**Product**
An electric tangential honey extractor for four frames: a drum in which a basket spins uncapped combs, first one side outward, then the other.

**Who needs it**
Beekeepers with 10 to 50 hives, who extract alone for a few weeks a year and find cranking too slow.

**What it must take**
- Four frames at once, up to 300 mm deep, 35 mm thick and 483 mm over the lugs, 3 kg each when full
- Opposite combs that differ by up to 300 g
- Basket speed set by hand, from rest to at least 250 rpm

**Use**
- Frames are lifted over an edge no higher than 1.1 m
- A pail 300 mm high and 300 mm wide stands under the outlet
- The combs can be watched while they spin
- The basket comes out for washing without tools
- Someone may lean on the top with 150 N

**Safety**
- Opening the top cuts the drive and stops the basket within 15 s
- Closing it again, or returning mains power, must not start the basket
- Mains electrics to IP44

**Fits and limits**
- 230 V, CEE 7/7 plug
- Outlet on a G1½ thread, so that users can fit their own valve
- Can be bolted to the floor with M8 bolts, within a circle of 1 m
- At most 28 kg empty
- Everything the honey touches is suited to food
- Used indoors, 5 to 35 °C, rinsed with warm water

**Volume and maker**
- 1,500 a year
- A sheet-metal and wire-welding shop with a small moulding department
- It has no press that can draw a whole drum, and its moulds have two plates with few side pulls

The designer's answer:

**What four spinning combs ask for**

The top speed is set at 280 rpm (29.3 rad/s) to leave room over 250. A full comb's middle then runs about 180 mm from the axis and presses outward with 3 × 0.18 × 29.3² ≈ 464 N; I design for 470. All four faces take this at once.

Opposite combs that differ by 300 g pull sideways with 46 N. I design for 56 N, which acts about 0.70 m above the floor and tips with 39 Nm. The hardest torque on the basket, 3.8 Nm, comes from braking.

**A square basket sets the drum**

Each frame stands on end against one face of a square. With frames 300 wide and 35 thick, neighbours miss each other by 12 mm at the corners. The hoops are 404 square on their centreline, and their rounded corners reach 284 mm from the axis. A drum of 600 mm leaves 15 mm there.

Height follows the 483 mm frame. The rests lie 500 mm below the beam, so it passes with 17 mm to spare. Below them come 55 mm of air and the conical bottom, which makes the drum 610 high.

**Drive from above, not below**

A motor under the drum would leave the top clear, but its shaft would need a rotating seal in the drum's bottom, where honey runs over it. I put the drive on a beam across the rim. The shaft then ends in a cup on the cone's peak, 80 mm above the drum's foot, and with the outlet shut about 13 litres collect before honey reaches it. The price is a divided opening, with a clear lid on each side of the beam.

**Speed reduction that the lids can swing round**

An 80 W motor at 2,800 rpm gives only 0.27 Nm, so it needs a reduction. A ribbed belt from a 14 mm pulley to a 123 mm one gives about 8.5:1. A single gear pair at the same 104 mm centres would need a wheel of about 186 mm. Its housing would stand at least 43 mm beyond the hinge pins, and the lids pass only 33 mm from them. The belt's housing has a radius of 77 mm, and its top corner lies 32 mm from the pins.

The motor sits on a plate that slides 6 mm each way to tighten the belt. The housing is PBT-GF30, which doesn't swell with moisture, so damp can't loosen the two 6002 bearings. How much of their grip is lost to creep is to be tested.

**Wire against 470 N a side**

Seven hoops share a comb's load, 67 N a side each. Spread over a comb's 300 mm, this bends an average hoop at its corners with 67 × (3 × 404² - 300²) / (24 × 404) = 2,760 Nmm, or 225 MPa in 5 mm rod. The lowest hoop also takes the pull of the rising stays, and I estimate 410 MPa there. Drawn 304 wire yields at 500, but welding can soften it to little over 200, so the lowest hoop isn't strong enough yet and the others may yield beside their welds. Rod of 4 mm would nearly double the stress and fail.

Each face gets one 2 mm wire, bent to and fro into 14 uprights. Two bent rests a face carry the frame, and their inner ends keep it from falling inward.

**A bearing that lifts out**

The shaft stands in a white PA6 sleeve, which lifts out of its stainless cup for washing. A ball bearing here would sit in rinse water and honey. Basket and combs weigh about 160 N, on 95 mm² of shaft end: 1.7 MPa, rubbing at up to 0.17 m/s. That is hard work for dry polyamide.

Above, a slotted socket drops over the shaft and its cross pin. A bell mouth and the shaft's pointed top find each other when the top leans by up to 7 mm. Two hand knobs hold the beam, so drive, lids and controller come off together.

**Thin drum, three legs**

The wall is 0.6 mm 304 with four rolled beads. At 1.0 mm it would weigh π × 0.6 × 0.61 m² × 0.4 mm × 7.9 = 3.6 kg more, an eighth of the 28 kg allowed. The bottom is 0.8 mm.

Three legs stand firm on an uneven floor, with the outlet midway between two of them. The foot holes lie 420 mm from the axis, so the tipping edge is 210 mm out. With full combs, 36.5 kg resists with 75 Nm against 39; nearly empty ones leave little over 50. With full combs it stands unbolted; with nearly empty ones it must be bolted down until tests show more. Bolts also keep it from walking.

**Outlet and lids**

A PP gate is threaded G1½ and clamped through a flat pressed in the wall. An acetal blade swings across its mouth onto an O-ring.

The lids are 4 mm clear acrylic. The front one opens 122° and rests past upright. The controller stops the rear one at 77°, where wave washers on its hinge pins hold it.

A switch behind each lid's hinge feeds the speed board. When a lid opens, the board is to cut the motor and brake it through a resistor. The drive is to come back only after the speed knob has been at off. The board's circuit isn't in the model yet.

**How 1,500 a year are made**

- **Drum:** The shell is laser cut, rolled, seam welded and beaded, since no press can draw it. The bottom is spun. This asks for round beads and generous radii.
- **Beam, bracket and legs:** They are laser cut, bent and powder coated, with holes clear of the bends.
- **Leg mounts:** At 9,000 a year they earn a progressive die.
- **Basket:** Rods and wires are bent and resistance welded in a jig, so crossings must touch.
- **Housings, hinges and knobs:** They are moulded with even walls and draft. The gate body's neck needs side pulls, as do the hinges' pin bores unless they are drilled.

Bought parts include the motor, belt, stainless bearings, isolated 18 V supply, switches, sealed plugs, O-rings and fasteners.

**Putting it together**

1. Weld cup, bottom, shell, mounts and rim pads, and test for leaks.
2. Fit legs, sleeve and gate.
3. Weld the basket, press in its pin and lower it into the sleeve. Fit the eye bolts.
4. Press the bearings onto the spindle, then this unit into the housing. Add pulleys, motor, belt and cover.
5. Screw drive, hinges, switches and controller to the beam, and hang the lids.
6. Lower the beam over the shaft and tighten two knobs.

**Against the brief**

- **Frames:** met. The tightest place is 3 mm a side, where a 300 mm frame, held against the mesh, passes the basket's arms.
- **Speed:** missed with full combs, which overload the lowest hoop even at 200 rpm. With nearly empty ones 280 rpm by the motor's rating; to be tested.
- **Uneven combs:** 300 g met against tipping with full combs, even when both pairs differ at once (66 N, 46 Nm against 75). Nearly empty combs leave little over 50, which is too close to call; how much the thin drum shakes, and whether unbolted feet lift, is to be tested.
- **Loading edge:** met, 960 mm.
- **Pail:** met, 350 mm free under the drum and about 500 mm between the legs.
- **View of the combs:** met, through both lids.
- **Basket out without tools:** met, two knobs.
- **Leaning, 150 N:** the beam holds it on the motor, with about 130 MPa against a yield of 355. The plastic housing under the motor, the lids and the controller are to be tested.
- **Stop within 15 s:** estimated at 12 s with full combs; to be tested.
- **No unwanted start:** to be worked out in the board's circuit, then tested.
- **IP44:** to be tested.
- **230 V plug and M8 feet:** met, with a CEE 7/7 plug, a 230 V supply and 9 mm holes in the feet.
- **G1½ outlet for other valves:** met. The wall's hole is round and 48.2 mm wide, so a standard thread of 47.8 passes. A flat in it would keep the gate from turning, but another valve would need 1.5 mm filed off one side of its thread. Whether the clamped gasket alone holds the gate against its handle is to be tested.
- **Floor circle:** met, 862 mm over the feet.
- **Mass:** met, specified at 24.5 kg.
- **Food contact:** stainless steel and unfilled food grades in the honey's path. Splashes also reach the lids, the beam's powder coat and the housing's boss under it; all of these are to be tested.
- **5 to 35 °C and warm rinsing:** to be tested.

Weak spots; I accept all but the first three:

- The lids don't lock, so a hand can reach the basket while it slows: safe access is missed. Each lid needs a latch that frees it only once the basket stands still, even in a power cut; this costs wiring and some of the spare mass. How standstill is sensed, and what works the latch without mains, has to be worked out. The two knobs also free the whole top with its lids shut and both switches pressed, so it needs such a latch too, and a switch at the rim.
- Full combs shouldn't be spun until the lowest hoop is stronger. The stays pull on it with the weight they carry, so 410 - 225 = 185 MPa remain at any speed. At 200 rpm the combs' pressure adds 225 × (200/280)² ≈ 115, which makes 300 against little over 200; at 250 rpm it is about 364. As the brief asks for 250 with full combs, that hoop must be of thicker rod, and all seven worked out for 280 rpm and for wire softened by welding, together with the basket's fit, its mass and the time it takes to stop.
- The dry sleeve may reach about 75 °C in batch after batch, so combs that won't empty shouldn't stay at top speed for more than 2 minutes. Its wear at that heat isn't shown: it must last a season's batches on test, or give way to a food-grade bearing plastic.
- About 0.8 litre of honey stays below the outlet and must be tipped out.
- The rear lid's friction is greater than its own weight, so it must be pushed shut.

The model that follows doesn't have these latches, the rim switch, the board's circuit or this hoop yet. All of them hold up its release.

design.py (build123d, millimetres) builds the pieces and their assembly, and ends with product, the parts list, where each made piece names the folder of its shop programs. Its other words: bodies: what moves as one, the first standing still; joins: how the copies of a body hold; joints: a tree, each at 0 in the pose drawn; after: joints that move first; holds_by: the pair that keeps a setting, or hand, or load; stops: copies that meet at the end of a range; couples: gears, screws, belts and cables; followers: pushed along until they touch; cables: drawn only; order: each copy with the way it comes from, and how far; show: about six seconds of the product at work; comes_out: pulls right out; in_place: wound, tied or threaded where it sits; carries: the load of its use; yearly: how many are made in a year; spec: the ratings, loads, sizes and flows of such a product. Part 1 of 2:

FILE: design.py
"""Electric four-frame tangential honey extractor."""
from math import acos, asin, atan2, cos, degrees, hypot, radians, sin, sqrt, tan

from build123d import *


# Drum
DRUM_R, DRUM_H, DRUM_Z, SHELL_T = 300, 610, 350, 0.6
RIM_Z, INNER_R = DRUM_Z + DRUM_H, DRUM_R - SHELL_T
BEADS, BEAD_W, BEAD_H, BEAD_R = (110, 190, 450, 530), 16, 4, 5
RIM_CURL, SEAM_W, SEAM_H = 3, 4, 4.6
BOTTOM_T, PEAK_R, PEAK_H, GUTTER_H, KNUCKLE_R, SPIGOT_D = 0.8, 30, 80, 8, 3, 10  # conical bottom
LIP_R, LIP_Z = DRUM_R + SEAM_W - SHELL_T, SEAM_H - SHELL_T  # its lip lies in the seam
BOTTOM_LINE = [(LIP_R, 2), (LIP_R, LIP_Z), (INNER_R, LIP_Z), (INNER_R, GUTTER_H), (PEAK_R, PEAK_H), (0, PEAK_H)]
BOTTOM_RADII = [2.2 - SHELL_T, 2 * SHELL_T, KNUCKLE_R, KNUCKLE_R]
CUP_D, CUP_BORE, CUP_H, CUP_FLOOR, CUP_FLANGE_D, CUP_FLANGE_T = 28, 22, 40, 5, 34, 1.5  # step bearing
DRAIN_D, DRAIN_Z = 6, 7  # across the cup, and cut into its floor
SLEEVE_L, SLEEVE_FLANGE, SLEEVE_FLOOR, SLEEVE_PLAY, FUNNEL, WEEP_D = 31, 6, 3, 0.4, 5, 4
EYE_DROP, EYE_W, EYE_L = 32, 9, 60
EYE_SLOT = 12  # cut in the flat, it takes up the scatter of seam and beads; the pad's hole places the screw
PAD_ANGLE, PAD_H, PAD_T = 13, 50, 1.5  # doubler under each end of the beam
EYE_X = sqrt((INNER_R - PAD_T)**2 - 9**2) - EYE_W / 2

# Legs
LEG_ANGLES, LEG_R, LEG_W, LEG_D, LEG_T, LEG_TOP = (0, 120, 240), 318.5, 40, 14, 2, 678
KNEE_Z, KNEE_ANGLE, KNEE_R, LEG_BOLTS = 185, 25, 80, (343, 663)
FOOT_END, FOOT_HOLE, FOOT_BEND, M8_CLEAR = 112, 101, 3, 9
MOUNT_W, MOUNT_SPAN, MOUNT_L, MOUNT_T, MOUNT_HOLE, MOUNT_NOTCH, NUT_PILOT = 24, 44, 55, 1.5, 11, (10, 25), 10.5
MOUNT_LEAN = degrees(asin((MOUNT_W + MOUNT_SPAN) / 4 / DRUM_R))
KNOB_D, KNOB_H, KNOB_HUB, KNOB_WAIST, KNOB_FLOOR, KNOB_LOBES = 35, 22, 18, 15, 4, 7
KNOB_POCKET, HEX_PLAY = 11, 0.2
CAP_D, CAP_SKIRT, CAP_BEAD, CAP_LEAD, CAP_CATCH = 25, 4, 0.5, 0.9, 1.5
CAP_SIDE = [(CAP_D / 2 + r, z) for r, z in ((0, 0), (CAP_BEAD, CAP_LEAD), (CAP_BEAD, CAP_CATCH), (0, CAP_CATCH), (0, CAP_SKIRT))]  # snap bead
CAP_FLAT = CAP_D / 2 + 0.02  # a flat on the bead keeps the gate's vestige off the knob

# Gate; its thread is G1 1/2 (ISO 228)
GATE_H, GATE_SEAT, SEAT_D, GASKET_T, GASKET_FITTED = 43, 301, 64, 4, 3.3
GATE_THREAD, GATE_PITCH, GATE_SPIGOT, GATE_BORE, RUN_OUT = 47.8, 25.4 / 11, 13, 38, 2.4
WALL_PLAY = 0.2  # round the spigot, in a plain round hole that other valves fit too
NUT_H, NUT_TEETH, NUT_SLOT = 9.5, 5, 8
GATE_D, GATE_NECK, GATE_L, GATE_FLANGE, GATE_SCREW, BLADE_T, HANDLE_L = 56, 46, 24, 6, 34, 8, 100
GUSSET_T, GUSSET_H = 2.5, 11
LUG_W, ORING_BORE, ORING_CORD, ORING_DEPTH, BLADE_LEAD, CROSS_RIB = 16, 42, 3, 2.25, 1, 2
RETAINER_D, RETAINER_T = 10, 0.8  # keeps the clamp bolt in when its wing nut is off

# Basket
BASKET_TURN, BASKET_TOP, HALF, CORNER_R, ROD, WIRE = -5.5, 895, 202, 10, 5, 2
BAYS, BAY, WIRES, WIRE_PITCH = 6, 68, 14, 25
BASKET_FOOT, MESH_HALF = BASKET_TOP - BAYS * BAY, HALF - (ROD + WIRE) / 2
POST_L, ARM_ANGLE, SET_DOWN = BAYS * BAY + ROD, 41.5, 0.04  # posts and rests sink into the hoops as they are welded
POST_X = HALF - CORNER_R - 2  # the posts are welded on the straight, clear of the corners' bends
BUTT_X = 125  # from the middle of a face, where the hoop bends least
STAY_TILT = 12  # the lower arms rise to the shaft and carry the frames in tension
REST_W, REST_Y, REST_L, REST_R, REST_DROP, KEEPER_H = 50, 62.5, 67, 10, 30, 160  # two rests a face
SHAFT_D, SHAFT_L, SHAFT_TIP, SHAFT_CONE = 14, 504, 4, 9  # its pointed top finds the socket
JOURNAL_PLAY, SOCKET_PLAY, JOURNAL_L, PIN_D, PIN_DROP = 0.3, 0.3, 36, 5, 24
SHAFT_Z = DRUM_Z + PEAK_H + CUP_H - SLEEVE_L + SLEEVE_FLOOR
MESH_R = 2 * WIRE
HOOP_LINE = [(BUTT_X, -HALF), (HALF, -HALF), (HALF, HALF), (-HALF, HALF), (-HALF, -HALF), (BUTT_X - 0.1, -HALF)]
MESH_LINE = [(0, (i - (WIRES - 1) / 2) * WIRE_PITCH, z) for i in range(WIRES) for z in (0, BAYS * BAY)[::(-1) ** i]]  # one wire a face
REST_SIDE = [(0, REST_DROP + BAY + ROD), (0, 0), (-REST_L, 0), (-REST_L, KEEPER_H)]
REST_LINE = [(x, s * REST_W / 2, z) for s in (-1, 1) for x, z in REST_SIDE[::-s]]

# Beam and drive; heights count from the top of the beam
BEAM_L, BEAM_W, BEAM_H, BEAM_T, BEAM_BEND, PLUG_X = 620, 60, 12, 2, 3, 251
BEAM_Z = RIM_Z + BEAM_H
WALL, DRAFT, PIN_DRAFT, GRIP = 2.5, 1, 0.6, 0.08
BIG_R, SMALL_R, SMALL_X, FLOOR_Z, COVER_Z, WELL_X, WELL_INSET = 77, 56, 117, 10, 45.5, 62, 16
COVER_SCREWS = [(-71, 0), (SMALL_X + 50, 0), *[(x, s * y) for x, y in ((-36, 61), (52, 63), (SMALL_X, 51)) for s in (1, -1)]]
HOUSING_FEET = [(x, y) for x in (-40, 120) for y in (-18, 18)]
MOTOR_X, MOTOR_D, MOTOR_H, MOTOR_EDGE, MOTOR_SHAFT, MOTOR_PILOT = 104, 65, 86, 1.5, 8, 22
MOTOR_SCREWS = [(0, -22.5), (0, 22.5)]
LOCK_WASHER_T = 2.2  # a wedge-locking pair (DIN 25201-4) under each motor screw
PLATE_Z, PLATE_T, PLATE_INSET, PLATE_BOLTS = 37, 3, 14.5, [(148, 0), (83, 36), (83, -36)]
BELT_TAKE_UP = 6  # each way, in the plate's slots, for belts of 449 to 461 mm and their stretch
MOTOR_Z = PLATE_Z + PLATE_T
BEARING_BORE, BEARING_D, BEARING_W, BEARING_ZS, BOSS_D, BOSS_Z = 15, 32, 9, (-4, 5), 38, -6  # two 6002
KEEPERS, KEEPER_NIP = [(-19.5, 0), (19.5, 0)], 0.3  # screws and washers press on the upper bearing, which stands proud
HUB_Z, HUB_L, HUB_FLATS, PULLEY_D, PULLEY_W, BELT_Z = BEARING_ZS[1] + BEARING_W, 14, 12, 123, 14, 23
PINION_D, PINION_L, PINION_HUB, PINION_HUB_L, SET_SCREW_Z = 14, 20.5, 20, 7.5, 16.75
RIBS, RIB_PITCH, RIB_H, RIB_TIP, RIB_ANGLE, ROOT_RELIEF = 6, 1.6, 1.2, 0.5, 40, 0.3  # PH belt and groove (ISO 9982)
SOCKET_D, SOCKET_L, SOCKET_DEPTH, SLOT_W, SLOT_L, SLOT_FLARE = 20, 56, 38, 5.4, 20, 3.5
BELL_D, BELL_L = 18.5, 4  # the socket's mouth
SPINDLE_Z = BEARING_ZS[0] - SOCKET_L
FLATS_Z, SPINDLE_L = HUB_Z - SPINDLE_Z, HUB_Z + HUB_L - 0.5 - SPINDLE_Z

# Hinges and lids
HINGE_X, HINGE_Y, HINGE_Z, HINGE_W, HINGE_R, KNUCKLE_W = 197, 50, 31, 44, 5.5, 22
HINGE_SCREWS = [(x, y) for x in (-12.5, 12.5) for y in (-16, 16)]
SWITCH_AT, SWITCH_SIZE, SWITCH_HOLES = (30.5, 12), (18.5, 7, 5.3), (-6.5, 6.5)  # lid switches: y and top
PLUNGER_D, PLUNGER_OUT, NOSE_Y, NOSE_W, NOSE_H = 2.2, 3.3, 13.9, 4, 16  # a nose on the leaf presses the plunger
HEEL_Y, HEEL_Z = 41.3, 8  # with the beam off the drum, the leaves rest on the block's heels and spare the switches
FRICTION_X, FRICTION_D, FRICTION_T = 11.1, 11, 0.5  # wave washers, drawn flat, press in the gaps beside the rear knuckles and hold that lid where it is put
PIN_BORE, PIN_SEAT = PIN_D + 0.25, PIN_D - 0.04  # the pin turns in the block; its ridges bite in the leaf
LEAF_H, LEAF_L, LEAF_R, LEAF_SHOULDER, LEAF_SCREWS = 33, 22, 6.5, 9, [(-12.5, 12), (12.5, 12)]
LID_R, LID_EDGE, LID_T, LID_KNOB_Y, LID_HOLE, TAB_HOLES = 312, 33, 4, 272, 5.5, [(-70, 90), (-92, 90)]
LID_SCREWS = [(s * HINGE_X + x, HINGE_Y + y) for s in (-1, 1) for x, y in LEAF_SCREWS]
PILOT, CLEAR, SMALL_PILOT, SMALL_CLEAR, TINY_PILOT = 3.4, 4.5, 2.9, 3.9, 2.4  # for 4.2, 3.5 and 2.9 tapping screws

# Controller; x and y on the case count from its middle, z from its back
BRACKET_X, BRACKET_W, BRACKET_T, BRACKET_CORNER, BRACKET_BOLTS = -122, 100, 4, 5, (-35, 35)
BRACKET_TOE, BRACKET_Y, BRACKET_KNEE, BRACKET_LEAN, BRACKET_SLOPE = -22, 31, 84, 40, 72
BRACKET_HOLES = [(x, y) for x in BRACKET_BOLTS for y in (22, 57)]  # up the slope
CASE_X, CASE_UP, CASE_W, CASE_H, CASE_D, CASE_SEAM, CASE_R = -117, 62, 136, 182, 50, 32, 8
DIAL_Y, LAMP_Y, SWITCH_Y, DIAL_D, DIAL_H, DIAL_FLUTES, DIAL_TURN = -16, 12, -76, 36, 17, 20, -135
CASE_SCREWS = [(s * (CASE_W / 2 - 9), t * (CASE_H / 2 - 9)) for s in (-1, 1) for t in (-1, 1)]
CASE_STEP, SEAL_INSET, SEAL_D, SEAL_GROOVE, TONGUE = 1.7, 2, 1.8, (2, 3), (1.2, 1.8)  # the front's tongue presses a cord into the case's rim
CASE_MOUNTS = [(x + BRACKET_X - CASE_X, y - CASE_UP) for x, y in BRACKET_HOLES]
EARTH_HOLE = (37, 39.5)  # up the slope
EARTH_ROOM, EARTH_RING, EARTH_CORD = 15, 17, 1.5  # a hole for the socket on the earth nuts, and the O-ring round it
EARTH_AT = (EARTH_HOLE[0] + BRACKET_X - CASE_X, EARTH_HOLE[1] - CASE_UP)
PORTS = [(54, -51), (54, -1), (54, -26)]  # mains gland; sockets for the lid switches and the motor
SOCKET_OUT, PLUG_H, PLUG_L, PLUG_TURNS = 9, 26, 28, (180, -45)
SUPPLY_Y, SUPPLY_Z, SUPPLY_PLUG = 45, 15, 47
SUPPLY_HOLES = [(s * 95.25 / 2, t * 44.45 / 2) for s in (-1, 1) for t in (-1, 1)]  # the 4 x 2 inch pattern
SUPPLY_POSTS = [(x, SUPPLY_Y + y) for x, y in SUPPLY_HOLES]
DIAL_SCREW_Z = 11
BOARD_W, BOARD_H, BOARD_T, BOARD_AT = 90, 72, 1.6, (-17, -26, 18)
BOARD_HOLES = [(s * (BOARD_W / 2 - 4), t * (BOARD_H / 2 - 4)) for s in (-1, 1) for t in (-1, 1)]
BOARD_POSTS = [(BOARD_AT[0] + x, BOARD_AT[1] + y) for x, y in BOARD_HOLES]
TERMINALS = {"J1": (-28, 29.5), "J2": (38.5, -11), "J3": (38.5, 14), "RV1": (14, 2), "D4": (20, 31)}
FUSE_AT = (-25.5, 9)  # 5 x 20 fuse holder

HEX = {4: (7, 2.8, 3.2), 5: (8, 3.5, 4.7), 6: (10, 4, 5.2), 8: (13, 5.3, 6.8), 10: (16, 6.4, 5), 12: (17, 7.5, 5)}  # across flats, head, nut
UP, CUT = (Align.CENTER, Align.CENTER, Align.MIN), Mode.SUBTRACT


def boss(d, z0, z1, at=((0, 0),), draft=0, mode=Mode.ADD):
    """Round bosses of diameter d at z0, which narrow toward z1 by the draft."""
    h = abs(z1 - z0)
    with Locations(*[(x, y, (z0 + z1) / 2) for x, y in at]):
        if draft:
            Cone(d / 2, d / 2 - h * tan(radians(draft)), h, rotation=(180 * (z1 < z0), 0, 0), mode=mode)
        else:
            Cylinder(d / 2, h, mode=mode)


def hole(d, z0, z1, at=((0, 0),), draft=0):
    boss(d, z0, z1, at, draft, CUT)


def prism(sketch, z0, z1, draft=0, mode=Mode.ADD):
    """A sketch extruded from z0 to z1, narrowing by the draft."""
    extrude(Pos(0, 0, z0) * sketch, abs(z1 - z0), dir=(0, 0, 1 if z1 > z0 else -1), taper=draft, mode=mode)


def rect(w, h, r=0, at=(0, 0)):
    with BuildSketch() as s, Locations(at):
        RectangleRounded(w, h, r) if r else Rectangle(w, h)
    return s.sketch


def hexagon(flats, sides=6):
    with BuildSketch() as s:
        RegularPolygon(flats / 2, sides, major_radius=False)
    return s.sketch


def d_shaft(d, flat):
    with BuildSketch() as s:
        Circle(d / 2)
        split(bisect_by=Plane.YZ.offset(flat), keep=Keep.BOTTOM)
    return s.sketch


def turned(*points, mode=Mode.ADD):
    """A polygon of (radius, height) points revolved about z."""
    revolve(Face(Wire.make_polygon([(r, 0, z) for r, z in points])), Axis.Z, mode=mode)


def strip(points, radii, t):
    """The section of a bent sheet: one face runs through the points, the other lies t to its left."""
    with BuildSketch() as s:
        with BuildLine():
            FilletPolyline(*points, radius=radii)
            offset(amount=t, side=Side.LEFT)
        make_face()
    return s.sketch


def channel(w, depth, t, bend):
    """A U with its back on x = 0 and its flanges toward -x."""
    return strip([(-depth, -w / 2), (0, -w / 2), (0, w / 2), (-depth, w / 2)], bend + t, t)


def oval(r0, r1, span):
    """Two circles and their outer tangents."""
    a = degrees(acos((r0 - r1) / span))
    with BuildSketch() as s:
        with BuildLine():
            big, small = CenterArc((0, 0), r0, a, 360 - 2 * a), CenterArc((span, 0), r1, -a, 2 * a)
            Line(big @ 1, small @ 0)
            Line(small @ 1, big @ 0)
        make_face()
    return s.sketch


def housing_outline(inset=0):
    return oval(BIG_R - inset, SMALL_R - inset, SMALL_X)


def well_outline(inset, longer=0):
    """The D round the motor."""
    with BuildSketch() as s:
        add(housing_outline(inset))
        split(bisect_by=Plane.YZ.offset(WELL_X - WELL_INSET + inset - longer))
        fillet(s.vertices().group_by(Axis.X)[0], WELL_INSET + 7 - inset)
    return s.sketch


def bent_rod(d, points, r):
    with BuildPart() as p:
        with BuildLine() as path:
            FilletPolyline(*points, radius=r)
        with BuildSketch(Plane(path.wire() @ 0, z_dir=path.wire() % 0)):
            Circle(d / 2)
        sweep(path=path.wire())
    return p.part


# Drum and legs

def outlet():
    """The gate's hole in the wall; it is round, so that any G1 1/2 thread passes."""
    with BuildSketch() as s:
        Circle(GATE_THREAD / 2 + WALL_PLAY)
    return s.sketch


def make_drum_shell():
    """The open tube is beaded, curled and given the gate's seat; then it is seamed round the bottom's lip."""
    wall = [(INNER_R, 0), (DRUM_R + SEAM_W, 0), (DRUM_R + SEAM_W, SEAM_H), (DRUM_R, SEAM_H)]
    for z in BEADS:
        wall += [(DRUM_R, z - BEAD_W / 2), (DRUM_R + BEAD_H, z), (DRUM_R, z + BEAD_W / 2)]
    radii = [2.2, 2.2, SHELL_T, *[BEAD_R] * 3 * len(BEADS)]
    with BuildPart() as p:
        add(revolve(Plane.XZ * strip([*wall, (DRUM_R, DRUM_H - RIM_CURL)], radii, SHELL_T), Axis.Z, mode=Mode.PRIVATE))
        with BuildSketch(Plane.XZ):
            with BuildLine():
                arcs = [CenterArc((INNER_R + RIM_CURL, DRUM_H - RIM_CURL), r, 180, -300) for r in (RIM_CURL, RIM_CURL - SHELL_T)]
                for end in (0, 1):
                    Line(arcs[0] @ end, arcs[1] @ end)
            make_face()
        revolve(axis=Axis.Z)
        seat = Plane((-GATE_SEAT, 0, GATE_H), x_dir=(0, 0, 1), z_dir=(1, 0, 0))
        with BuildPart():
            with Locations(seat):
                Cone(SEAT_D / 2, SEAT_D / 2 + 6, 4, align=UP)
            hole(2 * DRUM_R - SHELL_T, 0, DRUM_H)
        with Locations(seat.offset(SHELL_T)):
            Cone(SEAT_D / 2 - 0.2, SEAT_D / 2 + 7.3, 5, align=UP, mode=CUT)
        extrude(seat * outlet(), 5, both=True, mode=CUT)
        with BuildSketch(Plane.YZ), Locations((0, DRUM_H - EYE_DROP)):
            SlotOverall(EYE_SLOT, M8_CLEAR, rotation=90)
        extrude(amount=2 * DRUM_R, both=True, mode=CUT)
    return p.part


def make_drum_bottom():
    with BuildPart() as p:
        revolve(Plane.XZ * strip(BOTTOM_LINE, BOTTOM_RADII, BOTTOM_T), Axis.Z)
        hole(SPIGOT_D, 0, PEAK_H)
    return p.part


def make_rim_pad():
    with BuildPart() as p:
        with BuildSketch(Plane.XZ.rotated((0, 0, -PAD_ANGLE / 2))), Locations((INNER_R - PAD_T / 2, -PAD_H / 2)):
            Rectangle(PAD_T, PAD_H)
        revolve(axis=Axis.Z, revolution_arc=PAD_ANGLE)
        with Locations((INNER_R, 0, -EYE_DROP)):
            Cylinder(M8_CLEAR / 2, 10, rotation=(0, 90, 0), mode=CUT)
    return p.part


def make_bearing_cup():
    """Its thin flange is welded to the bottom; it drains onto the cone."""
    with BuildPart() as p:
        boss(CUP_D, 0, CUP_H)
        boss(CUP_FLANGE_D, 0, CUP_FLANGE_T)
        boss(SPIGOT_D - 0.1, -2, 0)
        hole(CUP_BORE, CUP_FLOOR, CUP_H)
        chamfer(p.edges().group_by(Axis.Z)[-1], 0.5)
        with Locations((0, 0, DRAIN_Z)):
            Cylinder(DRAIN_D / 2, CUP_FLANGE_D, rotation=(0, 90, 0), mode=CUT)
    return p.part


def make_bearing_sleeve():
    """Carries and guides the shaft, which a funnel leads in; it lifts out of the cup by its flange."""
    top = SLEEVE_L + SLEEVE_FLANGE
    with BuildPart() as p:
        boss(CUP_BORE - SLEEVE_PLAY, 0, SLEEVE_L)
        boss(CUP_FLANGE_D, SLEEVE_L, top)
        hole(SHAFT_D, SLEEVE_FLOOR, top)
        hole(SHAFT_D + 2 * FUNNEL, top, top - FUNNEL, draft=45)
        hole(WEEP_D, 0, SLEEVE_FLOOR)
    return p.part


def mount_foot(y):
    """A point on the mount's foot, which lies tangent on the drum."""
    return (DRUM_R + MOUNT_T) / cos(radians(MOUNT_LEAN)) - abs(y) * tan(radians(MOUNT_LEAN)) - LEG_R + LEG_T, y


def make_leg_mount():
    """A hat section, cut back to pass the drum's seam."""
    half = [(0, MOUNT_W / 2), mount_foot(MOUNT_W / 2), mount_foot(MOUNT_SPAN / 2)]
    with BuildPart() as p:
        prism(strip([*[(x, -y) for x, y in half[::-1]], *half], [k * MOUNT_T for k in (1, 2, 2, 1)], MOUNT_T), -MOUNT_HOLE, MOUNT_L - MOUNT_HOLE)
        prism(rect(20, 2 * MOUNT_SPAN, at=(-MOUNT_NOTCH[0] - 10, 0)), -MOUNT_HOLE, MOUNT_NOTCH[1] - MOUNT_HOLE, mode=CUT)
        Cylinder(NUT_PILOT / 2, 10, rotation=(0, 90, 0), mode=CUT)
    return p.part


def shin(z):
    """The point of the leg's slanted web at height z."""
    return (KNEE_Z - z) * tan(radians(KNEE_ANGLE)), z


def leg_sweep(section, top=LEG_TOP, foot=5):
    with BuildPart() as p:
        with BuildLine(Plane.XZ) as path:
            FilletPolyline((0, top), (0, KNEE_Z), shin(foot), radius=KNEE_R)
        sweep(Pos(0, 0, top) * section, path.wire())
    return p.part


def make_leg():
    with BuildPart() as p:
        add(leg_sweep(channel(LEG_W, LEG_D, LEG_T, LEG_T)))
        split(bisect_by=Plane.XY)
        extrude(Plane.XZ * strip([(FOOT_END, LEG_T), shin(LEG_T), shin(6)], FOOT_BEND, LEG_T), LEG_W / 2 - 2 * LEG_T, both=True)
        heel = shin(LEG_T)[0] + FOOT_BEND
        prism(rect(FOOT_END - heel, LEG_W, 2, ((FOOT_END + heel) / 2, 0)), 0, LEG_T)
        hole(M8_CLEAR, 0, LEG_T, [(FOOT_HOLE, 0)])
        with Locations(*[(0, 0, z) for z in LEG_BOLTS]):
            Cylinder(M8_CLEAR / 2, 10, rotation=(0, 90, 0), mode=CUT)
        with Locations((-LEG_D, 0, LEG_TOP)):
            Box(7, LEG_W, 7, rotation=(0, 45, 0), mode=CUT)
    return p.part

def make_star_knob(thread=8):
    """A hexagon pocket turns the nut or the bolt's head, and the cap's tube shuts it in."""
    with BuildPart() as p:
        with BuildSketch(Plane.XZ) as s:
            Polygon((0, 0), (KNOB_HUB / 2 - 0.3, 0), (KNOB_HUB / 2, 10.5), (KNOB_D / 2 - 0.3, 12.5), (KNOB_D / 2, KNOB_WAIST), (KNOB_D / 2 - 0.3, 19.2), (CAP_D / 2 + 1.5, KNOB_H), (0, KNOB_H), align=None)
            fillet([v for v in s.vertices() if 10 < v.Y < 20 and v.Y != KNOB_WAIST], 2)
        revolve(axis=Axis.Z)
        flutes = [tuple(at.position)[:2] for at in PolarLocations(KNOB_D / 2 + 9, KNOB_LOBES, 180 / KNOB_LOBES)]
        for end in (0, KNOB_H):
            hole(22, KNOB_WAIST, end, flutes, -DRAFT)
        turned((0, KNOB_POCKET), (7.7, KNOB_POCKET), (CAP_D / 2 - 1.5, 15), (CAP_D / 2 - 1.4, KNOB_H - CAP_SKIRT), (CAP_D / 2 + 0.1, KNOB_H - CAP_SKIRT), (CAP_D / 2 + 0.1, KNOB_H), (0, KNOB_H), mode=CUT)
        hole(CAP_D + 2 * CAP_BEAD + 0.1, KNOB_H - CAP_SKIRT, KNOB_H - CAP_SKIRT + CAP_CATCH + 0.1)
        hole(3.4, 10, 17, [tuple(at.position)[:2] for at in PolarLocations(KNOB_D / 2 - 3.3, KNOB_LOBES)], 2)  # cored lobes
        prism(hexagon(HEX[thread][0] + HEX_PLAY), KNOB_FLOOR, KNOB_POCKET, mode=CUT)
        hole(thread + 0.4, 0, KNOB_FLOOR)
    return p.part


def make_lid_knob():
    return make_star_knob(5)


def make_knob_cap():
    with BuildPart() as p:
        turned((0, 0), *CAP_SIDE, (0, CAP_SKIRT))
        split(bisect_by=Plane.YZ.offset(CAP_FLAT), keep=Keep.BOTTOM)
        boss(19, CAP_SKIRT, CAP_SKIRT + 1.5)
        fillet(p.edges().sort_by(Axis.Z)[-1], 1)
        turned((0, 0), (CAP_D / 2 - 1.6, 0), (CAP_D / 2 - 1.7, 2.4), (8.5, 2.4), (7.5, 3.7), (0, 3.7), mode=CUT)
        end = KNOB_POCKET + 0.2 - KNOB_H + CAP_SKIRT
        boss(12, 3.7, end, draft=DRAFT)
        hole(9.2, end, 3.7, draft=DRAFT)
    return p.part


# Gate

def make_gate_body(moulded=False):
    """Gussets brace the lugs and keep the bolts from turning. As moulded, the spigot has draft and stock for its thread."""
    back, screws = GATE_L - GATE_FLANGE, [(-GATE_SCREW, 0), (GATE_SCREW, 0)]
    with BuildPart() as p:
        boss(GATE_THREAD + 0.6 * moulded, 0, -GATE_SPIGOT, draft=PIN_DRAFT * moulded)
        chamfer(p.edges().sort_by(Axis.Z)[0], 1.5)
        turned((0, 0), (GATE_D / 2 - 0.1, 0), (GATE_D / 2, 4), (GATE_NECK / 2, 4.5), (GATE_NECK / 2, back - 0.5), (GATE_D / 2, back), (0, back))
        with BuildSketch(Plane.XY.offset(back)):
            Circle(GATE_D / 2)
            SlotCenterToCenter(2 * GATE_SCREW, LUG_W)
        extrude(amount=GATE_FLANGE, taper=DRAFT)
        hole(GATE_BORE + 0.9, GATE_L, -GATE_SPIGOT, draft=PIN_DRAFT)
        turned(*[((ORING_BORE + d) / 2, GATE_L - z) for d, z in ((0.4, 0), (8.6, 0), (8.4, ORING_DEPTH), (0.6, ORING_DEPTH))], mode=CUT)
        hole(6.3, GATE_L, back, screws, DRAFT)
        hole(RETAINER_D + 0.4, GATE_L, GATE_L - RETAINER_T - 0.3, screws[1:])
        for s, t in ((1, 1), (1, -1), (-1, 1), (-1, -1)):
            for x, w, h in ((GATE_NECK / 2 - 2, GUSSET_T + 0.3, GUSSET_H), (GATE_SCREW + 2, GUSSET_T - 0.1, 2)):
                with BuildSketch(Plane.YZ * Pos(t * (HEX[6][0] + HEX_PLAY + GUSSET_T) / 2, back - h / 2, s * x)):
                    Rectangle(w, h)
            loft(ruled=True)
    return p.part


def make_gate_nut(moulded=False):
    """A castle nut: fingers run it on, and a flat bar laid across its slots draws it tight from above."""
    top = NUT_H + NUT_TEETH
    with BuildPart() as p:
        boss(GATE_D, 0, top, draft=PIN_DRAFT)
        hole(GATE_THREAD - 3.1 * moulded, 0, NUT_H, draft=DRAFT * moulded)
        hole(GATE_THREAD + 1, top, NUT_H, draft=DRAFT)
        for angle in range(0, 180, 45):
            prism(Rot(0, 0, angle) * rect(2 * GATE_D, NUT_SLOT), top, NUT_H, DRAFT, CUT)
    return p.part


def make_gate_gasket():
    with BuildPart() as p:
        boss(GATE_D, 0, GASKET_T)
        hole(GATE_THREAD, 0, GASKET_T)
    return p.part


def make_gate_blade():
    """Swings about one screw and hooks over the other; its bevelled rim rides up on the O-ring."""
    screws, grip = [(-GATE_SCREW, 0), (GATE_SCREW, 0)], (HANDLE_L / 2 + 5, 12)
    with BuildPart() as p:
        for end, draft in ((BLADE_T, 2), (0, 60)):
            boss(GATE_D + 2, BLADE_LEAD, end, draft=draft)
            prism(rect(HANDLE_L - 10, 17, 8, grip), BLADE_LEAD, end, draft)
        hole(GATE_D - 3.5, BLADE_T, BLADE_T / 2, draft=2)
        prism(rect(HANDLE_L - 16, 11, 5, grip), BLADE_T, BLADE_T / 2, 2, CUT)
        for y in (-10, -3.5, 3.5):  # ribs keep it flat on the O-ring
            prism(rect(GATE_D - 3, 2.4, at=(0, y)), BLADE_T / 2, BLADE_T, 2)
        for x in (-12, 0, 12):  # cross ribs keep the rim from pulling in as it shrinks
            prism(rect(CROSS_RIB, 2 * sqrt((GATE_D / 2 - 1)**2 - x**2), at=(x, 0)), BLADE_T / 2, BLADE_T, 2)
        for x in range(40, HANDLE_L, 15):
            prism(rect(CROSS_RIB, 12, at=(x, grip[1])), BLADE_T / 2, BLADE_T, 2)
        for end in (BLADE_T, 0):
            boss(14.5, BLADE_LEAD, end, screws, 2)
        hole(6.5, BLADE_T, 0, screws[:1], DRAFT)
        hole(2.6, BLADE_T, BLADE_T / 2 - 1, [(GATE_SCREW - 5.4, 4)], 2)  # cores out the hook's root
        with BuildSketch(Plane.XY.offset(BLADE_T)):
            SlotArc(CenterArc(screws[0], 2 * GATE_SCREW, -0.15, -12, mode=Mode.PRIVATE), 6.6)
        extrude(amount=BLADE_T, dir=(0, 0, -1), taper=DRAFT, mode=CUT)
    return p.part


# Basket

def make_basket_shaft():
    r = (SHAFT_D - SOCKET_PLAY) / 2
    with BuildPart() as p:
        boss(SHAFT_D - JOURNAL_PLAY, 0, JOURNAL_L)
        boss(SHAFT_D, JOURNAL_L, SHAFT_L - JOURNAL_L)
        turned((0, SHAFT_L - JOURNAL_L), (r, SHAFT_L - JOURNAL_L), (r, SHAFT_L - SHAFT_CONE), (SHAFT_TIP / 2, SHAFT_L), (0, SHAFT_L))
        chamfer(p.edges().sort_by(Axis.Z)[0], 1)
        with Locations((0, 0, SHAFT_L - PIN_DROP)):
            Cylinder(PIN_D / 2, 2 * SHAFT_D, rotation=(90, 0, 0), mode=CUT)
    return p.part


def make_basket_hoop():
    """Lies round the uprights and takes the combs' outward load; its ends are butt welded."""
    return bent_rod(ROD, HOOP_LINE, CORNER_R)


def make_mesh_wire():
    """One wire runs up and down a whole face, and turns along the top and bottom hoops."""
    return bent_rod(WIRE, MESH_LINE, MESH_R)


def make_corner_post():
    with BuildPart() as p:
        boss(ROD, 0, POST_L)
    return p.part


def arm_line(tilt):
    """Path and bend radius of a V that is bent round the shaft and reaches two corners."""
    k = cos(radians(tilt))
    r, slope = (SHAFT_D + ROD) / 2 / k, tan(radians(ARM_ANGLE)) * k
    apex, end = r * hypot(1, 1 / slope), (HALF + 2) / k
    return [(-end, -(apex + end) * slope), (apex, 0), (-end, (apex + end) * slope)], r


def make_basket_arm():
    return bent_rod(ROD, *arm_line(0))


def make_basket_stay():
    return bent_rod(ROD, *arm_line(STAY_TILT))


def make_frame_rest():
    """Hangs from two hoops; its raised inner end keeps a short frame from falling inward."""
    return bent_rod(ROD, REST_LINE, REST_R)


# Beam and drive

BEAM_HOLES = [
    (BOSS_D + 0.5, [(0, 0)]),
    (M8_CLEAR, [(-EYE_X, 0), (EYE_X, 0), (PLUG_X, 0), *[(BRACKET_X + x, 0) for x in BRACKET_BOLTS]]),
    (CLEAR, [*HOUSING_FEET, *[(s * HINGE_X + x, y) for s in (-1, 1) for x, y in HINGE_SCREWS]]),
]


def make_beam():
    with BuildPart() as p:
        extrude(Rot(0, -90, 0) * channel(BEAM_W, BEAM_H, BEAM_T, BEAM_BEND), BEAM_L / 2, both=True)
        for d, places in BEAM_HOLES:
            hole(d, -BEAM_T, 0, places)
    return p.part


def make_drive_housing(moulded=False):
    """As moulded, the bearing seat has draft and stock for boring."""
    floor = FLOOR_Z + WALL
    with BuildPart() as p:
        prism(housing_outline(), COVER_Z, FLOOR_Z, DRAFT)
        fillet(p.edges().group_by(Axis.Z)[0], 8)
        with BuildPart(mode=CUT) as room:
            prism(housing_outline(WALL), COVER_Z, floor, DRAFT)
            fillet(room.edges().group_by(Axis.Z)[0], 8 - WALL)
            hole(8.8, floor, COVER_Z, COVER_SCREWS, PIN_DRAFT)
        for x, y in COVER_SCREWS:
            edge = housing_outline().wire().closest_points((x, y, 0))[0]
            boss(3, COVER_Z, COVER_Z - 20, [(edge.X + (x - edge.X) / 12, edge.Y + (y - edge.Y) / 12)], 2)
        hole(SMALL_PILOT, COVER_Z, COVER_Z - 14, COVER_SCREWS, PIN_DRAFT)
        hole(4.4, FLOOR_Z, COVER_Z - 16, COVER_SCREWS, DRAFT)
        boss(10.5, FLOOR_Z, 0, HOUSING_FEET, DRAFT)
        boss(8.8, floor, floor + 5, HOUSING_FEET, DRAFT)
        for y in {y for x, y in HOUSING_FEET}:
            prism(rect(HOUSING_FEET[-1][0] - HOUSING_FEET[0][0], 2, at=((HOUSING_FEET[-1][0] + HOUSING_FEET[0][0]) / 2, y)), FLOOR_Z, 0, DRAFT)
        hole(PILOT, 0, floor + 3, HOUSING_FEET, PIN_DRAFT)
        boss(BOSS_D + 0.3, FLOOR_Z, BOSS_Z, draft=PIN_DRAFT)
        boss(BOSS_D, floor, HUB_Z - KEEPER_NIP)
        for end in (1, HUB_Z - KEEPER_NIP):
            boss(6.6, FLOOR_Z, end, KEEPERS, DRAFT)
        hole(TINY_PILOT, HUB_Z, 3.5, KEEPERS, PIN_DRAFT)
        hole(BEARING_D - 4, BOSS_Z, HUB_Z)
        hole(BEARING_D - GRIP - 0.5 * moulded, HUB_Z, BEARING_ZS[0], draft=PIN_DRAFT * moulded)
        boss(11, floor, PLATE_Z, PLATE_BOLTS, PIN_DRAFT)
        boss(13, FLOOR_Z, FLOOR_Z - 3, PLATE_BOLTS)
        hole(5.9, FLOOR_Z, PLATE_Z, PLATE_BOLTS, PIN_DRAFT)
        for at in PLATE_BOLTS:
            prism(Pos(*at) * hexagon(HEX[5][0] + 0.2), FLOOR_Z, FLOOR_Z - 3, mode=CUT)
    return p.part


def make_drive_cover():
    with BuildPart() as p:
        prism(housing_outline(), COVER_Z, COVER_Z + WALL)
        prism(well_outline(WELL_INSET - 2), COVER_Z, MOTOR_Z + 0.4, 5)
        prism(well_outline(WELL_INSET), COVER_Z + WALL, MOTOR_Z + 0.4, 5, CUT)
        fillet(p.edges().group_by(Axis.Z)[-1], 1.5)
        hole(SMALL_CLEAR, COVER_Z, COVER_Z + WALL, COVER_SCREWS)
    return p.part


def make_motor_plate():
    """Its slots tighten the belt; a notch lets it slide past the cover screw's boss."""
    with BuildPart() as p:
        with BuildSketch():
            add(well_outline(PLATE_INSET, BELT_TAKE_UP))
            with Locations(*PLATE_BOLTS):
                SlotCenterToCenter(2 * BELT_TAKE_UP, 5.5, mode=CUT)
            with Locations((COVER_SCREWS[1][0] - BELT_TAKE_UP, 0)):
                Circle(5, mode=CUT)
        extrude(amount=PLATE_T)
        hole(MOTOR_PILOT + 0.3, 0, PLATE_T, [(MOTOR_X, 0)])
        hole(5.5, 0, PLATE_T, [(MOTOR_X + x, y) for x, y in MOTOR_SCREWS])
    return p.part


def rib_line(r, relief=0):
    """Ribs or grooves as (radius, height) points, from r inward; a groove goes on below the rib's tip by its relief."""
    half = [(0, RIB_TIP / 2 + RIB_H * tan(radians(RIB_ANGLE / 2))), *[(dr, RIB_TIP / 2) for dr in sorted({RIB_H, RIB_H + relief})]]
    tooth = [(dr, -dz) for dr, dz in half] + half[::-1]
    return [(r - dr, (i - (RIBS - 1) / 2) * RIB_PITCH + dz) for i in range(RIBS) for dr, dz in tooth]


def make_small_pulley():
    """Its grooves are deeper than the belt's ribs, which wedge on the flanks."""
    neck = PINION_L - PINION_HUB_L
    with BuildPart() as p:
        grooves = [(r, z + PULLEY_W / 2) for r, z in rib_line(PINION_D / 2, ROOT_RELIEF)]
        turned((0, 0), (PINION_D / 2, 0), *grooves, (PINION_D / 2, neck), (PINION_HUB / 2, neck), (PINION_HUB / 2, PINION_L), (0, PINION_L))
        hole(MOTOR_SHAFT, 0, PINION_L)
        with Locations(Plane.YZ * Pos(0, SET_SCREW_Z)):
            Cylinder(2, PINION_HUB, align=UP, mode=CUT)
    return p.part


def hub_section():
    with BuildSketch() as s:
        Circle(BEARING_BORE / 2)
        Rectangle(BEARING_D, HUB_FLATS, mode=Mode.INTERSECT)
    return s.sketch


def make_large_pulley():
    """The belt's rib tips run on a plain, slightly crowned rim."""
    mid = BELT_Z - HUB_Z
    with BuildPart() as p:
        for end in (mid - PULLEY_W / 2, mid + PULLEY_W / 2):
            boss(PULLEY_D, mid, end, draft=PIN_DRAFT)
            hole(PULLEY_D - 2 * WALL, end, mid + (WALL / 2 if end > mid else -WALL / 2), draft=DRAFT)
        for angle in (0, 60, 120):
            prism(Rot(0, 0, angle) * rect(PULLEY_D - WALL, 1.8), mid, HUB_L - 0.5, DRAFT)
        for end in (0, HUB_L):
            boss(20.4, mid, end, draft=PIN_DRAFT)
            prism(hub_section(), mid, end, -PIN_DRAFT, CUT)
    return p.part


def make_spindle():
    """The slotted socket drops over the basket shaft and its cross pin; a bell mouth and flared slots lead them in."""
    with BuildPart() as p:
        boss(SOCKET_D, 0, SOCKET_L)
        boss(BEARING_BORE, SOCKET_L, SPINDLE_L)
        chamfer(p.edges().sort_by(Axis.Z)[-1], 0.5)
        hole(SHAFT_D, 0, SOCKET_DEPTH)
        turned((0, 0), (BELL_D / 2, 0), (SHAFT_D / 2, BELL_L), (0, BELL_L), mode=CUT)
        for side in (-1, 1):
            prism(rect(SOCKET_D, 4, at=(0, side * (HUB_FLATS / 2 + 2))), FLATS_Z, SPINDLE_L, mode=CUT)
        prism(rect(SLOT_W, 2 * SOCKET_D), 0, SLOT_L, mode=CUT)
        prism(rect(SLOT_W + 2 * SLOT_FLARE, 2 * SOCKET_D), 0, SLOT_FLARE, 45, CUT)
        hole(6, SPINDLE_L - 14, SPINDLE_L)
        hole(5, SPINDLE_L - 17, SPINDLE_L)
    return p.part


# Hinges and lids

def make_hinge_block():
    top, foot = HINGE_Z + HINGE_R, BEAM_W / 2 - 2
    side = [(foot, 0), (HEEL_Y, HEEL_Z), (HEEL_Y + 0.3, HINGE_Z - HINGE_R), (HINGE_Y - 6, HINGE_Z)]
    roof, posts = top - WALL, [(x, s * SWITCH_AT[0]) for x in SWITCH_HOLES for s in (-1, 1)]
    with BuildPart() as p:
        for end in (0, top):
            prism(rect(HINGE_W, 3 * HINGE_Y), HINGE_Z, end, PIN_DRAFT)
        with BuildSketch(Plane.YZ):
            Polygon(*side, *[(-y, z) for y, z in side[::-1]], align=None)
            with Locations((0, HINGE_Z)):
                SlotCenterToCenter(2 * HINGE_Y, 2 * HINGE_R)
        extrude(amount=HINGE_W, both=True, mode=Mode.INTERSECT)
        prism(rect(HINGE_W - 2 * WALL, 2 * (foot - 2), 1), 0, roof, PIN_DRAFT, CUT)
        for s in (-1, 1):
            prism(rect(HINGE_W - 2 * WALL, HINGE_Y - 5 - foot, at=(0, s * (HINGE_Y - 5 + foot) / 2)), 0, roof, PIN_DRAFT, CUT)
            prism(rect(KNUCKLE_W + 1.7, 18, at=(0, s * (HINGE_Y + 1))), 0, top, PIN_DRAFT, CUT)
        boss(8.8, roof, 0, HINGE_SCREWS, PIN_DRAFT)
        hole(PILOT, 0, roof, HINGE_SCREWS, PIN_DRAFT)
        for s in (-1, 1):
            prism(rect(SWITCH_SIZE[0] + 1.5, 6, at=(0, s * (foot - 1))), 0, SWITCH_AT[1], DRAFT, CUT)
        boss(6.8, roof, SWITCH_AT[1], posts, PIN_DRAFT)
        hole(TINY_PILOT, SWITCH_AT[1], roof - 2, posts, PIN_DRAFT)
        with Locations(*[(0, s * HINGE_Y, HINGE_Z) for s in (-1, 1)]):
            Cylinder(PIN_BORE / 2, HINGE_W, rotation=(0, 90, 0), mode=CUT)
    return p.part


def leaf_body(inset):
    r, pad = LEAF_R, -LEAF_H
    length, middle = LEAF_L + r + 1 - 2 * inset, (0, (LEAF_L - r - 1) / 2)
    with BuildPart() as p:
        prism(rect(HINGE_W - 2 * inset, length, 3 - inset, middle), pad, -LEAF_SHOULDER - inset, DRAFT)
        prism(rect(KNUCKLE_W + 0.6 - 2 * inset, length, at=middle), pad, -5 if inset else r, DRAFT)
        with BuildSketch(Plane.YZ):
            Circle(r - inset)
            Polygon((inset - r, 0), (inset - r - 2, pad), (LEAF_L + 1, pad), (LEAF_L + 1 - inset, pad + 10), (r * 0.85 - inset, r * 0.5), align=None)
        extrude(amount=HINGE_W, both=True, mode=Mode.INTERSECT)
    return p.part


def make_hinge_leaf():
    """Its origin lies on the pin; it is hollow toward the lid."""
    pad, (x, y), back = -LEAF_H, LEAF_SCREWS[1], LEAF_R + 1
    with BuildPart() as p:
        add(leaf_body(0))
        with BuildPart(mode=CUT):
            add(leaf_body(WALL))
            hole(8.6, 0, pad, LEAF_SCREWS, PIN_DRAFT)
            for rib in (rect(2 * x, 2, at=(0, y)), rect(2, y + back, at=(0, (y - back) / 2))):
                prism(rib, 0, pad + 1, PIN_DRAFT, CUT)
        hole(PILOT, pad, -LEAF_SHOULDER - 3, LEAF_SCREWS, PIN_DRAFT)
        prism(rect(NOSE_W, NOSE_Y - back + 1, at=(0, (1 - NOSE_Y - back) / 2)), pad, pad + NOSE_H, DRAFT)
        Cylinder(PIN_SEAT / 2, HINGE_W, rotation=(0, 90, 0), mode=CUT)
    return p.part


def make_rear_lid():
    with BuildPart() as p:
        with BuildSketch() as s:
            Circle(LID_R)
            split(bisect_by=Plane((0, LID_EDGE, 0), z_dir=(0, 1, 0)))
            fillet(s.vertices().group_by(Axis.Y)[0], 3)
        extrude(amount=LID_T)
        hole(LID_HOLE, 0, LID_T, LID_SCREWS)
    return p.part


def make_front_lid():
    with BuildPart() as p:
        add(make_rear_lid())
        hole(LID_HOLE, 0, LID_T, [(0, LID_KNOB_Y)])
        hole(4, 0, LID_T, TAB_HOLES)
    return p.part


# Controller

SLOPE = Pos(0, BRACKET_Y, BRACKET_KNEE) * Rot(90 - BRACKET_LEAN, 0, 0)

def make_controller_bracket():
    end = (SLOPE * Pos(0, BRACKET_SLOPE)).position
    line = [(end.Y, end.Z), (BRACKET_Y, BRACKET_KNEE), (BRACKET_Y, BRACKET_T), (BRACKET_TOE, BRACKET_T)]
    with BuildPart() as p:
        extrude(Plane.YZ * strip(line, [2 * BRACKET_T, BRACKET_T], BRACKET_T), BRACKET_W / 2, both=True)
        fillet(p.edges().filter_by(lambda e: abs(e.length - BRACKET_T) < 0.01 and not BRACKET_TOE < e.center().Y < end.Y), BRACKET_CORNER)
        hole(M8_CLEAR, 0, BRACKET_T, [(x, 0) for x in BRACKET_BOLTS])
        with Locations(SLOPE):
            hole(CLEAR, -BRACKET_T, 0, [*BRACKET_HOLES, EARTH_HOLE])
    return p.part


def case_outline(inset):
    return rect(CASE_W - 2 * inset, CASE_H - 2 * inset, CASE_R - inset)


def case_band(inset, w):
    """A band of width w round the seam."""
    return case_outline(inset - w / 2) - case_outline(inset + w / 2)


def case_half(face, step=0):
    """An open shell from the seam to its outer face."""
    way = 1 if face > CASE_SEAM else -1
    with BuildPart() as p:
        for inset, mode in ((0, Mode.ADD), (WALL, CUT)):
            with BuildPart(mode=mode) as body:
                prism(case_outline(step + inset), CASE_SEAM, face - way * inset, DRAFT)
                fillet(body.edges().group_by(Axis.Z)[-(way > 0)], 3.5 - inset)
    return p.part


def make_controller_case():
    with BuildPart() as p:
        add(case_half(0, CASE_STEP))
        prism(case_band(SEAL_INSET, 2 * SEAL_INSET), CASE_SEAM, CASE_SEAM - SEAL_GROOVE[1] - 2, DRAFT)
        boss(13, WALL, CASE_SEAM, CASE_SCREWS, DRAFT)
        prism(case_band(SEAL_INSET, SEAL_GROOVE[0]), CASE_SEAM, CASE_SEAM - SEAL_GROOVE[1], DRAFT, CUT)
        hole(8.5, 0, CASE_SEAM - 3, CASE_SCREWS, DRAFT)
        hole(SMALL_CLEAR, 0, CASE_SEAM, CASE_SCREWS)
        boss(8.8, WALL, 15.5, CASE_MOUNTS, DRAFT)
        hole(PILOT, 0, 13.5, CASE_MOUNTS, PIN_DRAFT)
        for places, top in ((BOARD_POSTS, BOARD_AT[2]), (SUPPLY_POSTS, SUPPLY_Z)):
            boss(6.6, WALL, top, places, DRAFT)
            hole(TINY_PILOT, top, WALL, places, PIN_DRAFT)
        hole(12.2, 0, WALL, PORTS)  # for M12 x 1.5 threads
        hole(EARTH_ROOM, 0, WALL, [EARTH_AT])
        with BuildSketch(), Locations(EARTH_AT):
            Circle(EARTH_RING / 2 + 1.4 * EARTH_CORD)
            Circle(EARTH_RING / 2, mode=CUT)
        extrude(amount=0.75 * EARTH_CORD, mode=CUT)
    return p.part


def make_controller_front():
    inside = CASE_D - WALL
    with BuildPart() as p:
        add(case_half(CASE_D))
        prism(case_band(WALL - TONGUE[0] / 2, TONGUE[0]), CASE_SEAM, CASE_SEAM - TONGUE[1])
        boss(7.6, inside, CASE_SEAM, CASE_SCREWS, DRAFT)
        hole(SMALL_PILOT, CASE_SEAM, inside, CASE_SCREWS, PIN_DRAFT)
        boss(8, inside, inside - 3, [(0, LAMP_Y)])
        for d, y in ((10.2, DIAL_Y), (5.1, LAMP_Y), (20.2, SWITCH_Y)):
            hole(d, CASE_SEAM, CASE_D, [(0, y)])
        prism(rect(2, 2.3, at=(10, SWITCH_Y)), inside, CASE_D, mode=CUT)  # the switch's key
    return p.part


def make_speed_knob(moulded=False):
    with BuildPart() as p:
        boss(DIAL_D, 0, DIAL_H, draft=2)
        chamfer(p.edges().sort_by(Axis.Z)[-1], 0.8)
        hole(4.6, DIAL_H, 3, [tuple(at.position)[:2] for at in PolarLocations(DIAL_D / 2 + 0.4, DIAL_FLUTES)], 3)
        hole(DIAL_D - 6, 0, DIAL_H - WALL, draft=2)
        boss(11, DIAL_H - WALL, 7.5, draft=DRAFT)
        prism(rect(13, 6, at=(9.5, 0)), DIAL_H - WALL, 7.5, DRAFT)
        prism(d_shaft(6.1, 1.55), DIAL_H - WALL, 7.5, -PIN_DRAFT, CUT)  # for a 6 mm D shaft
        if not moulded:
            with Locations(Plane.YZ * Pos(0, DIAL_SCREW_Z)):
                Cylinder(1.5, DIAL_D, align=UP, mode=CUT)  # M3 for a set screw
        prism(rect(1, 11, at=(0, 6.5)), DIAL_H, DIAL_H - 0.5, mode=CUT)
    return p.part


def make_speed_board():
    with BuildPart() as p:
        prism(rect(BOARD_W, BOARD_H), 0, BOARD_T)
        hole(3.2, 0, BOARD_T, BOARD_HOLES)
        hole(2.7, 0, BOARD_T, [FUSE_AT])
    return p.part


# Bought parts

def make_ring(bore, d, h):
    with BuildPart() as p:
        boss(d, 0, h)
        if bore:
            hole(bore, 0, h)
    return p.part


def hex_head(flats, h):
    prism(hexagon(flats), 0, h)
    turned((0, 0), (flats / 2, 0), (flats * 0.58, flats * 0.06), (flats * 0.58, h - flats * 0.06), (flats / 2, h), (0, h), mode=Mode.INTERSECT)


def make_bolt(d, length):
    with BuildPart() as p:
        hex_head(*HEX[d][:2])
        boss(d, -length, 0)
    return p.part


def make_nut(d, kind="plain"):
    with BuildPart() as p:
        if kind == "wing":
            boss(12, 0, 7.8, draft=8.5)
            with BuildSketch(Plane.XZ) as wings:
                Polygon((-5, 2.8), (5, 2.8), (11.5, 7), (15.5, 14), (10, 16), (4.5, 7.8), (-4.5, 7.8), (-10, 16), (-15.5, 14), (-11.5, 7), align=None)
                fillet([v for v in wings.vertices() if v.Y > 10], 1.5)
            extrude(amount=1.2, both=True)
        else:
            hex_head(*{"weld": (14, 6.5), "dome": (13, 6.4)}.get(kind, HEX[d][::2]))
        if kind == "dome":
            boss(12.3, 6.4, 16)
            fillet(p.edges().sort_by(Axis.Z)[-1], 6)
        if kind == "lock":
            boss(0.94 * HEX[d][0], HEX[d][2], HEX[d][2] + 0.3 * d, draft=20)
        if kind == "weld":
            boss(NUT_PILOT - 0.1, 0, -0.9)
        hole(d, -1, 9.6)
    return p.part


def make_screw(d, length, head, h, tip=0, socket=0):
    """A pan head with a cross recess, or a button head with a socket."""
    with BuildPart() as p:
        boss(head, 0, h)
        fillet(p.edges().sort_by(Axis.Z)[-1], h * (0.85 if socket else 0.5))
        if socket:
            prism(hexagon(socket), h, h - 2.6, mode=CUT)
        for size in () if socket else ((d, d / 5), (d / 5, d)):
            prism(rect(*size), h, h / 2, mode=CUT)
        boss(d, 0, tip - length)
        if tip:
            boss(d, tip - length, -length, draft=26.5)
    return p.part


def make_set_screw(d, length):
    with BuildPart() as p:
        boss(d, -length, 0)
        prism(hexagon(d / 2), 0, -2.3, mode=CUT)
    return p.part


def make_eye_bolt():
    with BuildPart() as p:
        boss(8, 0, EYE_L)
        Cylinder(9, EYE_W, rotation=(0, 90, 0))
        Cylinder(4.05, EYE_W, rotation=(0, 90, 0), mode=CUT)
    return p.part


def make_blanking_plug():
    with BuildPart() as p:
        boss(12, 0, 2.5)
        fillet(p.edges().sort_by(Axis.Z)[-1], 1)
        boss(M8_CLEAR, 0, -BEAM_T)
        boss(M8_CLEAR + 0.8, -BEAM_T, -6, draft=12)
        hole(M8_CLEAR - 2.4, 0, -6)
    return p.part


def make_belt():
    root, edge = PULLEY_D / 2, RIBS * RIB_PITCH / 2
    points = [(root + 2.5, -edge), (root + RIB_H, -edge), *rib_line(root + RIB_H), (root + RIB_H, edge), (root + 2.5, edge)]
    with BuildPart() as p:
        section = Face(Wire.make_polygon([(-r, 0, z) for r, z in points]))
        sweep(section, oval(root, PINION_D / 2 - RIB_H, MOTOR_X).wire(), is_frenet=False)
    return p.part


def make_motor_end(top):
    """The cast end shields of the motor."""
    with BuildPart() as p:
        boss(MOTOR_D, 0, 8)
        if top:
            boss(25, 8, 18)
            fillet(p.edges().filter_by(GeomType.CIRCLE).filter_by(lambda e: e.center().Z > 9 or e.center().Z > 1 and e.radius > 20), MOTOR_EDGE)
            for y in (-27, 27):
                hole(7, 8, 7.5, [(0, y)])
                for size in ((4, 0.8), (0.8, 4)):
                    prism(rect(*size, at=(0, y)), 8, 6, mode=CUT)
        else:
            boss(MOTOR_PILOT, -2, 0)
            hole(5, 0, 8, MOTOR_SCREWS)
            hole(MOTOR_SHAFT + 0.1, -2, 8)
    return p.part


def make_motor_can():
    with BuildPart() as p:
        boss(MOTOR_D - 1, 8, MOTOR_H - 8)
        with Locations(Rot(0, 0, 200) * Pos(MOTOR_D / 2, 0, 14) * Rot(0, 90, 0)):
            Cylinder(4.5, 6)
    return p.part


def make_motor_shaft():
    with BuildPart() as p:
        prism(d_shaft(MOTOR_SHAFT, 3), -23, -3)
        boss(MOTOR_SHAFT, -3, 8)
    return p.part


def make_power_supply():
    """Mains enters at its right-hand plug and 18 V leaves at the left."""
    with BuildPart() as p:
        prism(rect(101.6, 50.8), 0, BOARD_T)
        prism(rect(84, 48), BOARD_T, 28)
        for s in (-1, 1):
            prism(rect(7, 20, at=(s * SUPPLY_PLUG, 0)), BOARD_T, 10)
        hole(3.2, 0, BOARD_T, SUPPLY_HOLES)
    return p.part


def make_ring_terminal():
    with BuildPart() as p:
        boss(8, 0, 0.8)
        prism(rect(4, 6, at=(0, 5)), 0, 0.8)
        prism(rect(5, 7, at=(0, 10)), 0, 3.5)
        hole(4.3, 0, 0.8)
    return p.part


def make_lid_switch():
    w, d, h = SWITCH_SIZE
    with BuildPart() as p:
        prism(rect(w, d), 0, -h)
        hole(3.1, 0, -h, [(x, 0) for x in SWITCH_HOLES])
        with Locations((0, 0.25, -h / 2)):
            Cylinder(PLUNGER_D / 2 + 0.05, d - 0.5, rotation=(90, 0, 0), mode=CUT)
    return p.part


def make_plunger():
    with BuildPart() as p:
        boss(PLUNGER_D, -6.3, -PLUNGER_D / 2)
        with Locations((0, 0, -PLUNGER_D / 2)):
            Sphere(PLUNGER_D / 2)
    return p.part


def make_potentiometer():
    with BuildPart() as p:
        boss(24, -10, 0)
        boss(10, 0, 9)
        prism(rect(16, 8, at=(0, -14)), -4, -2.5)
        hole(6.1, 0, 9)
    return p.part


def make_potentiometer_shaft():
    with BuildPart() as p:
        boss(6, 0, 10)
        prism(d_shaft(6, 1.5), 10, WALL + 1 + DIAL_H - WALL)
    return p.part


def make_switch():
    with BuildPart() as p:
        boss(23, 0, 2, draft=25)
        boss(20, 0, -17)
        boss(21, -WALL, -WALL - 3, draft=10)
        prism(rect(1.6, 2, at=(10, 0)), 0, -WALL)
        hole(16.6, 2, -5)
        for y in (-3.5, 3.5):
            prism(rect(4.8, 0.8, at=(0, y)), -17, -24)
    return p.part


def make_rocker():
    with BuildPart() as p:
        Sphere(8.2)
        prism(rect(20, 20), -3, 6, mode=Mode.INTERSECT)
        with Locations((0, 0, 23.5)):
            Cylinder(20, 20, rotation=(0, 90, 0), mode=CUT)
    return p.part
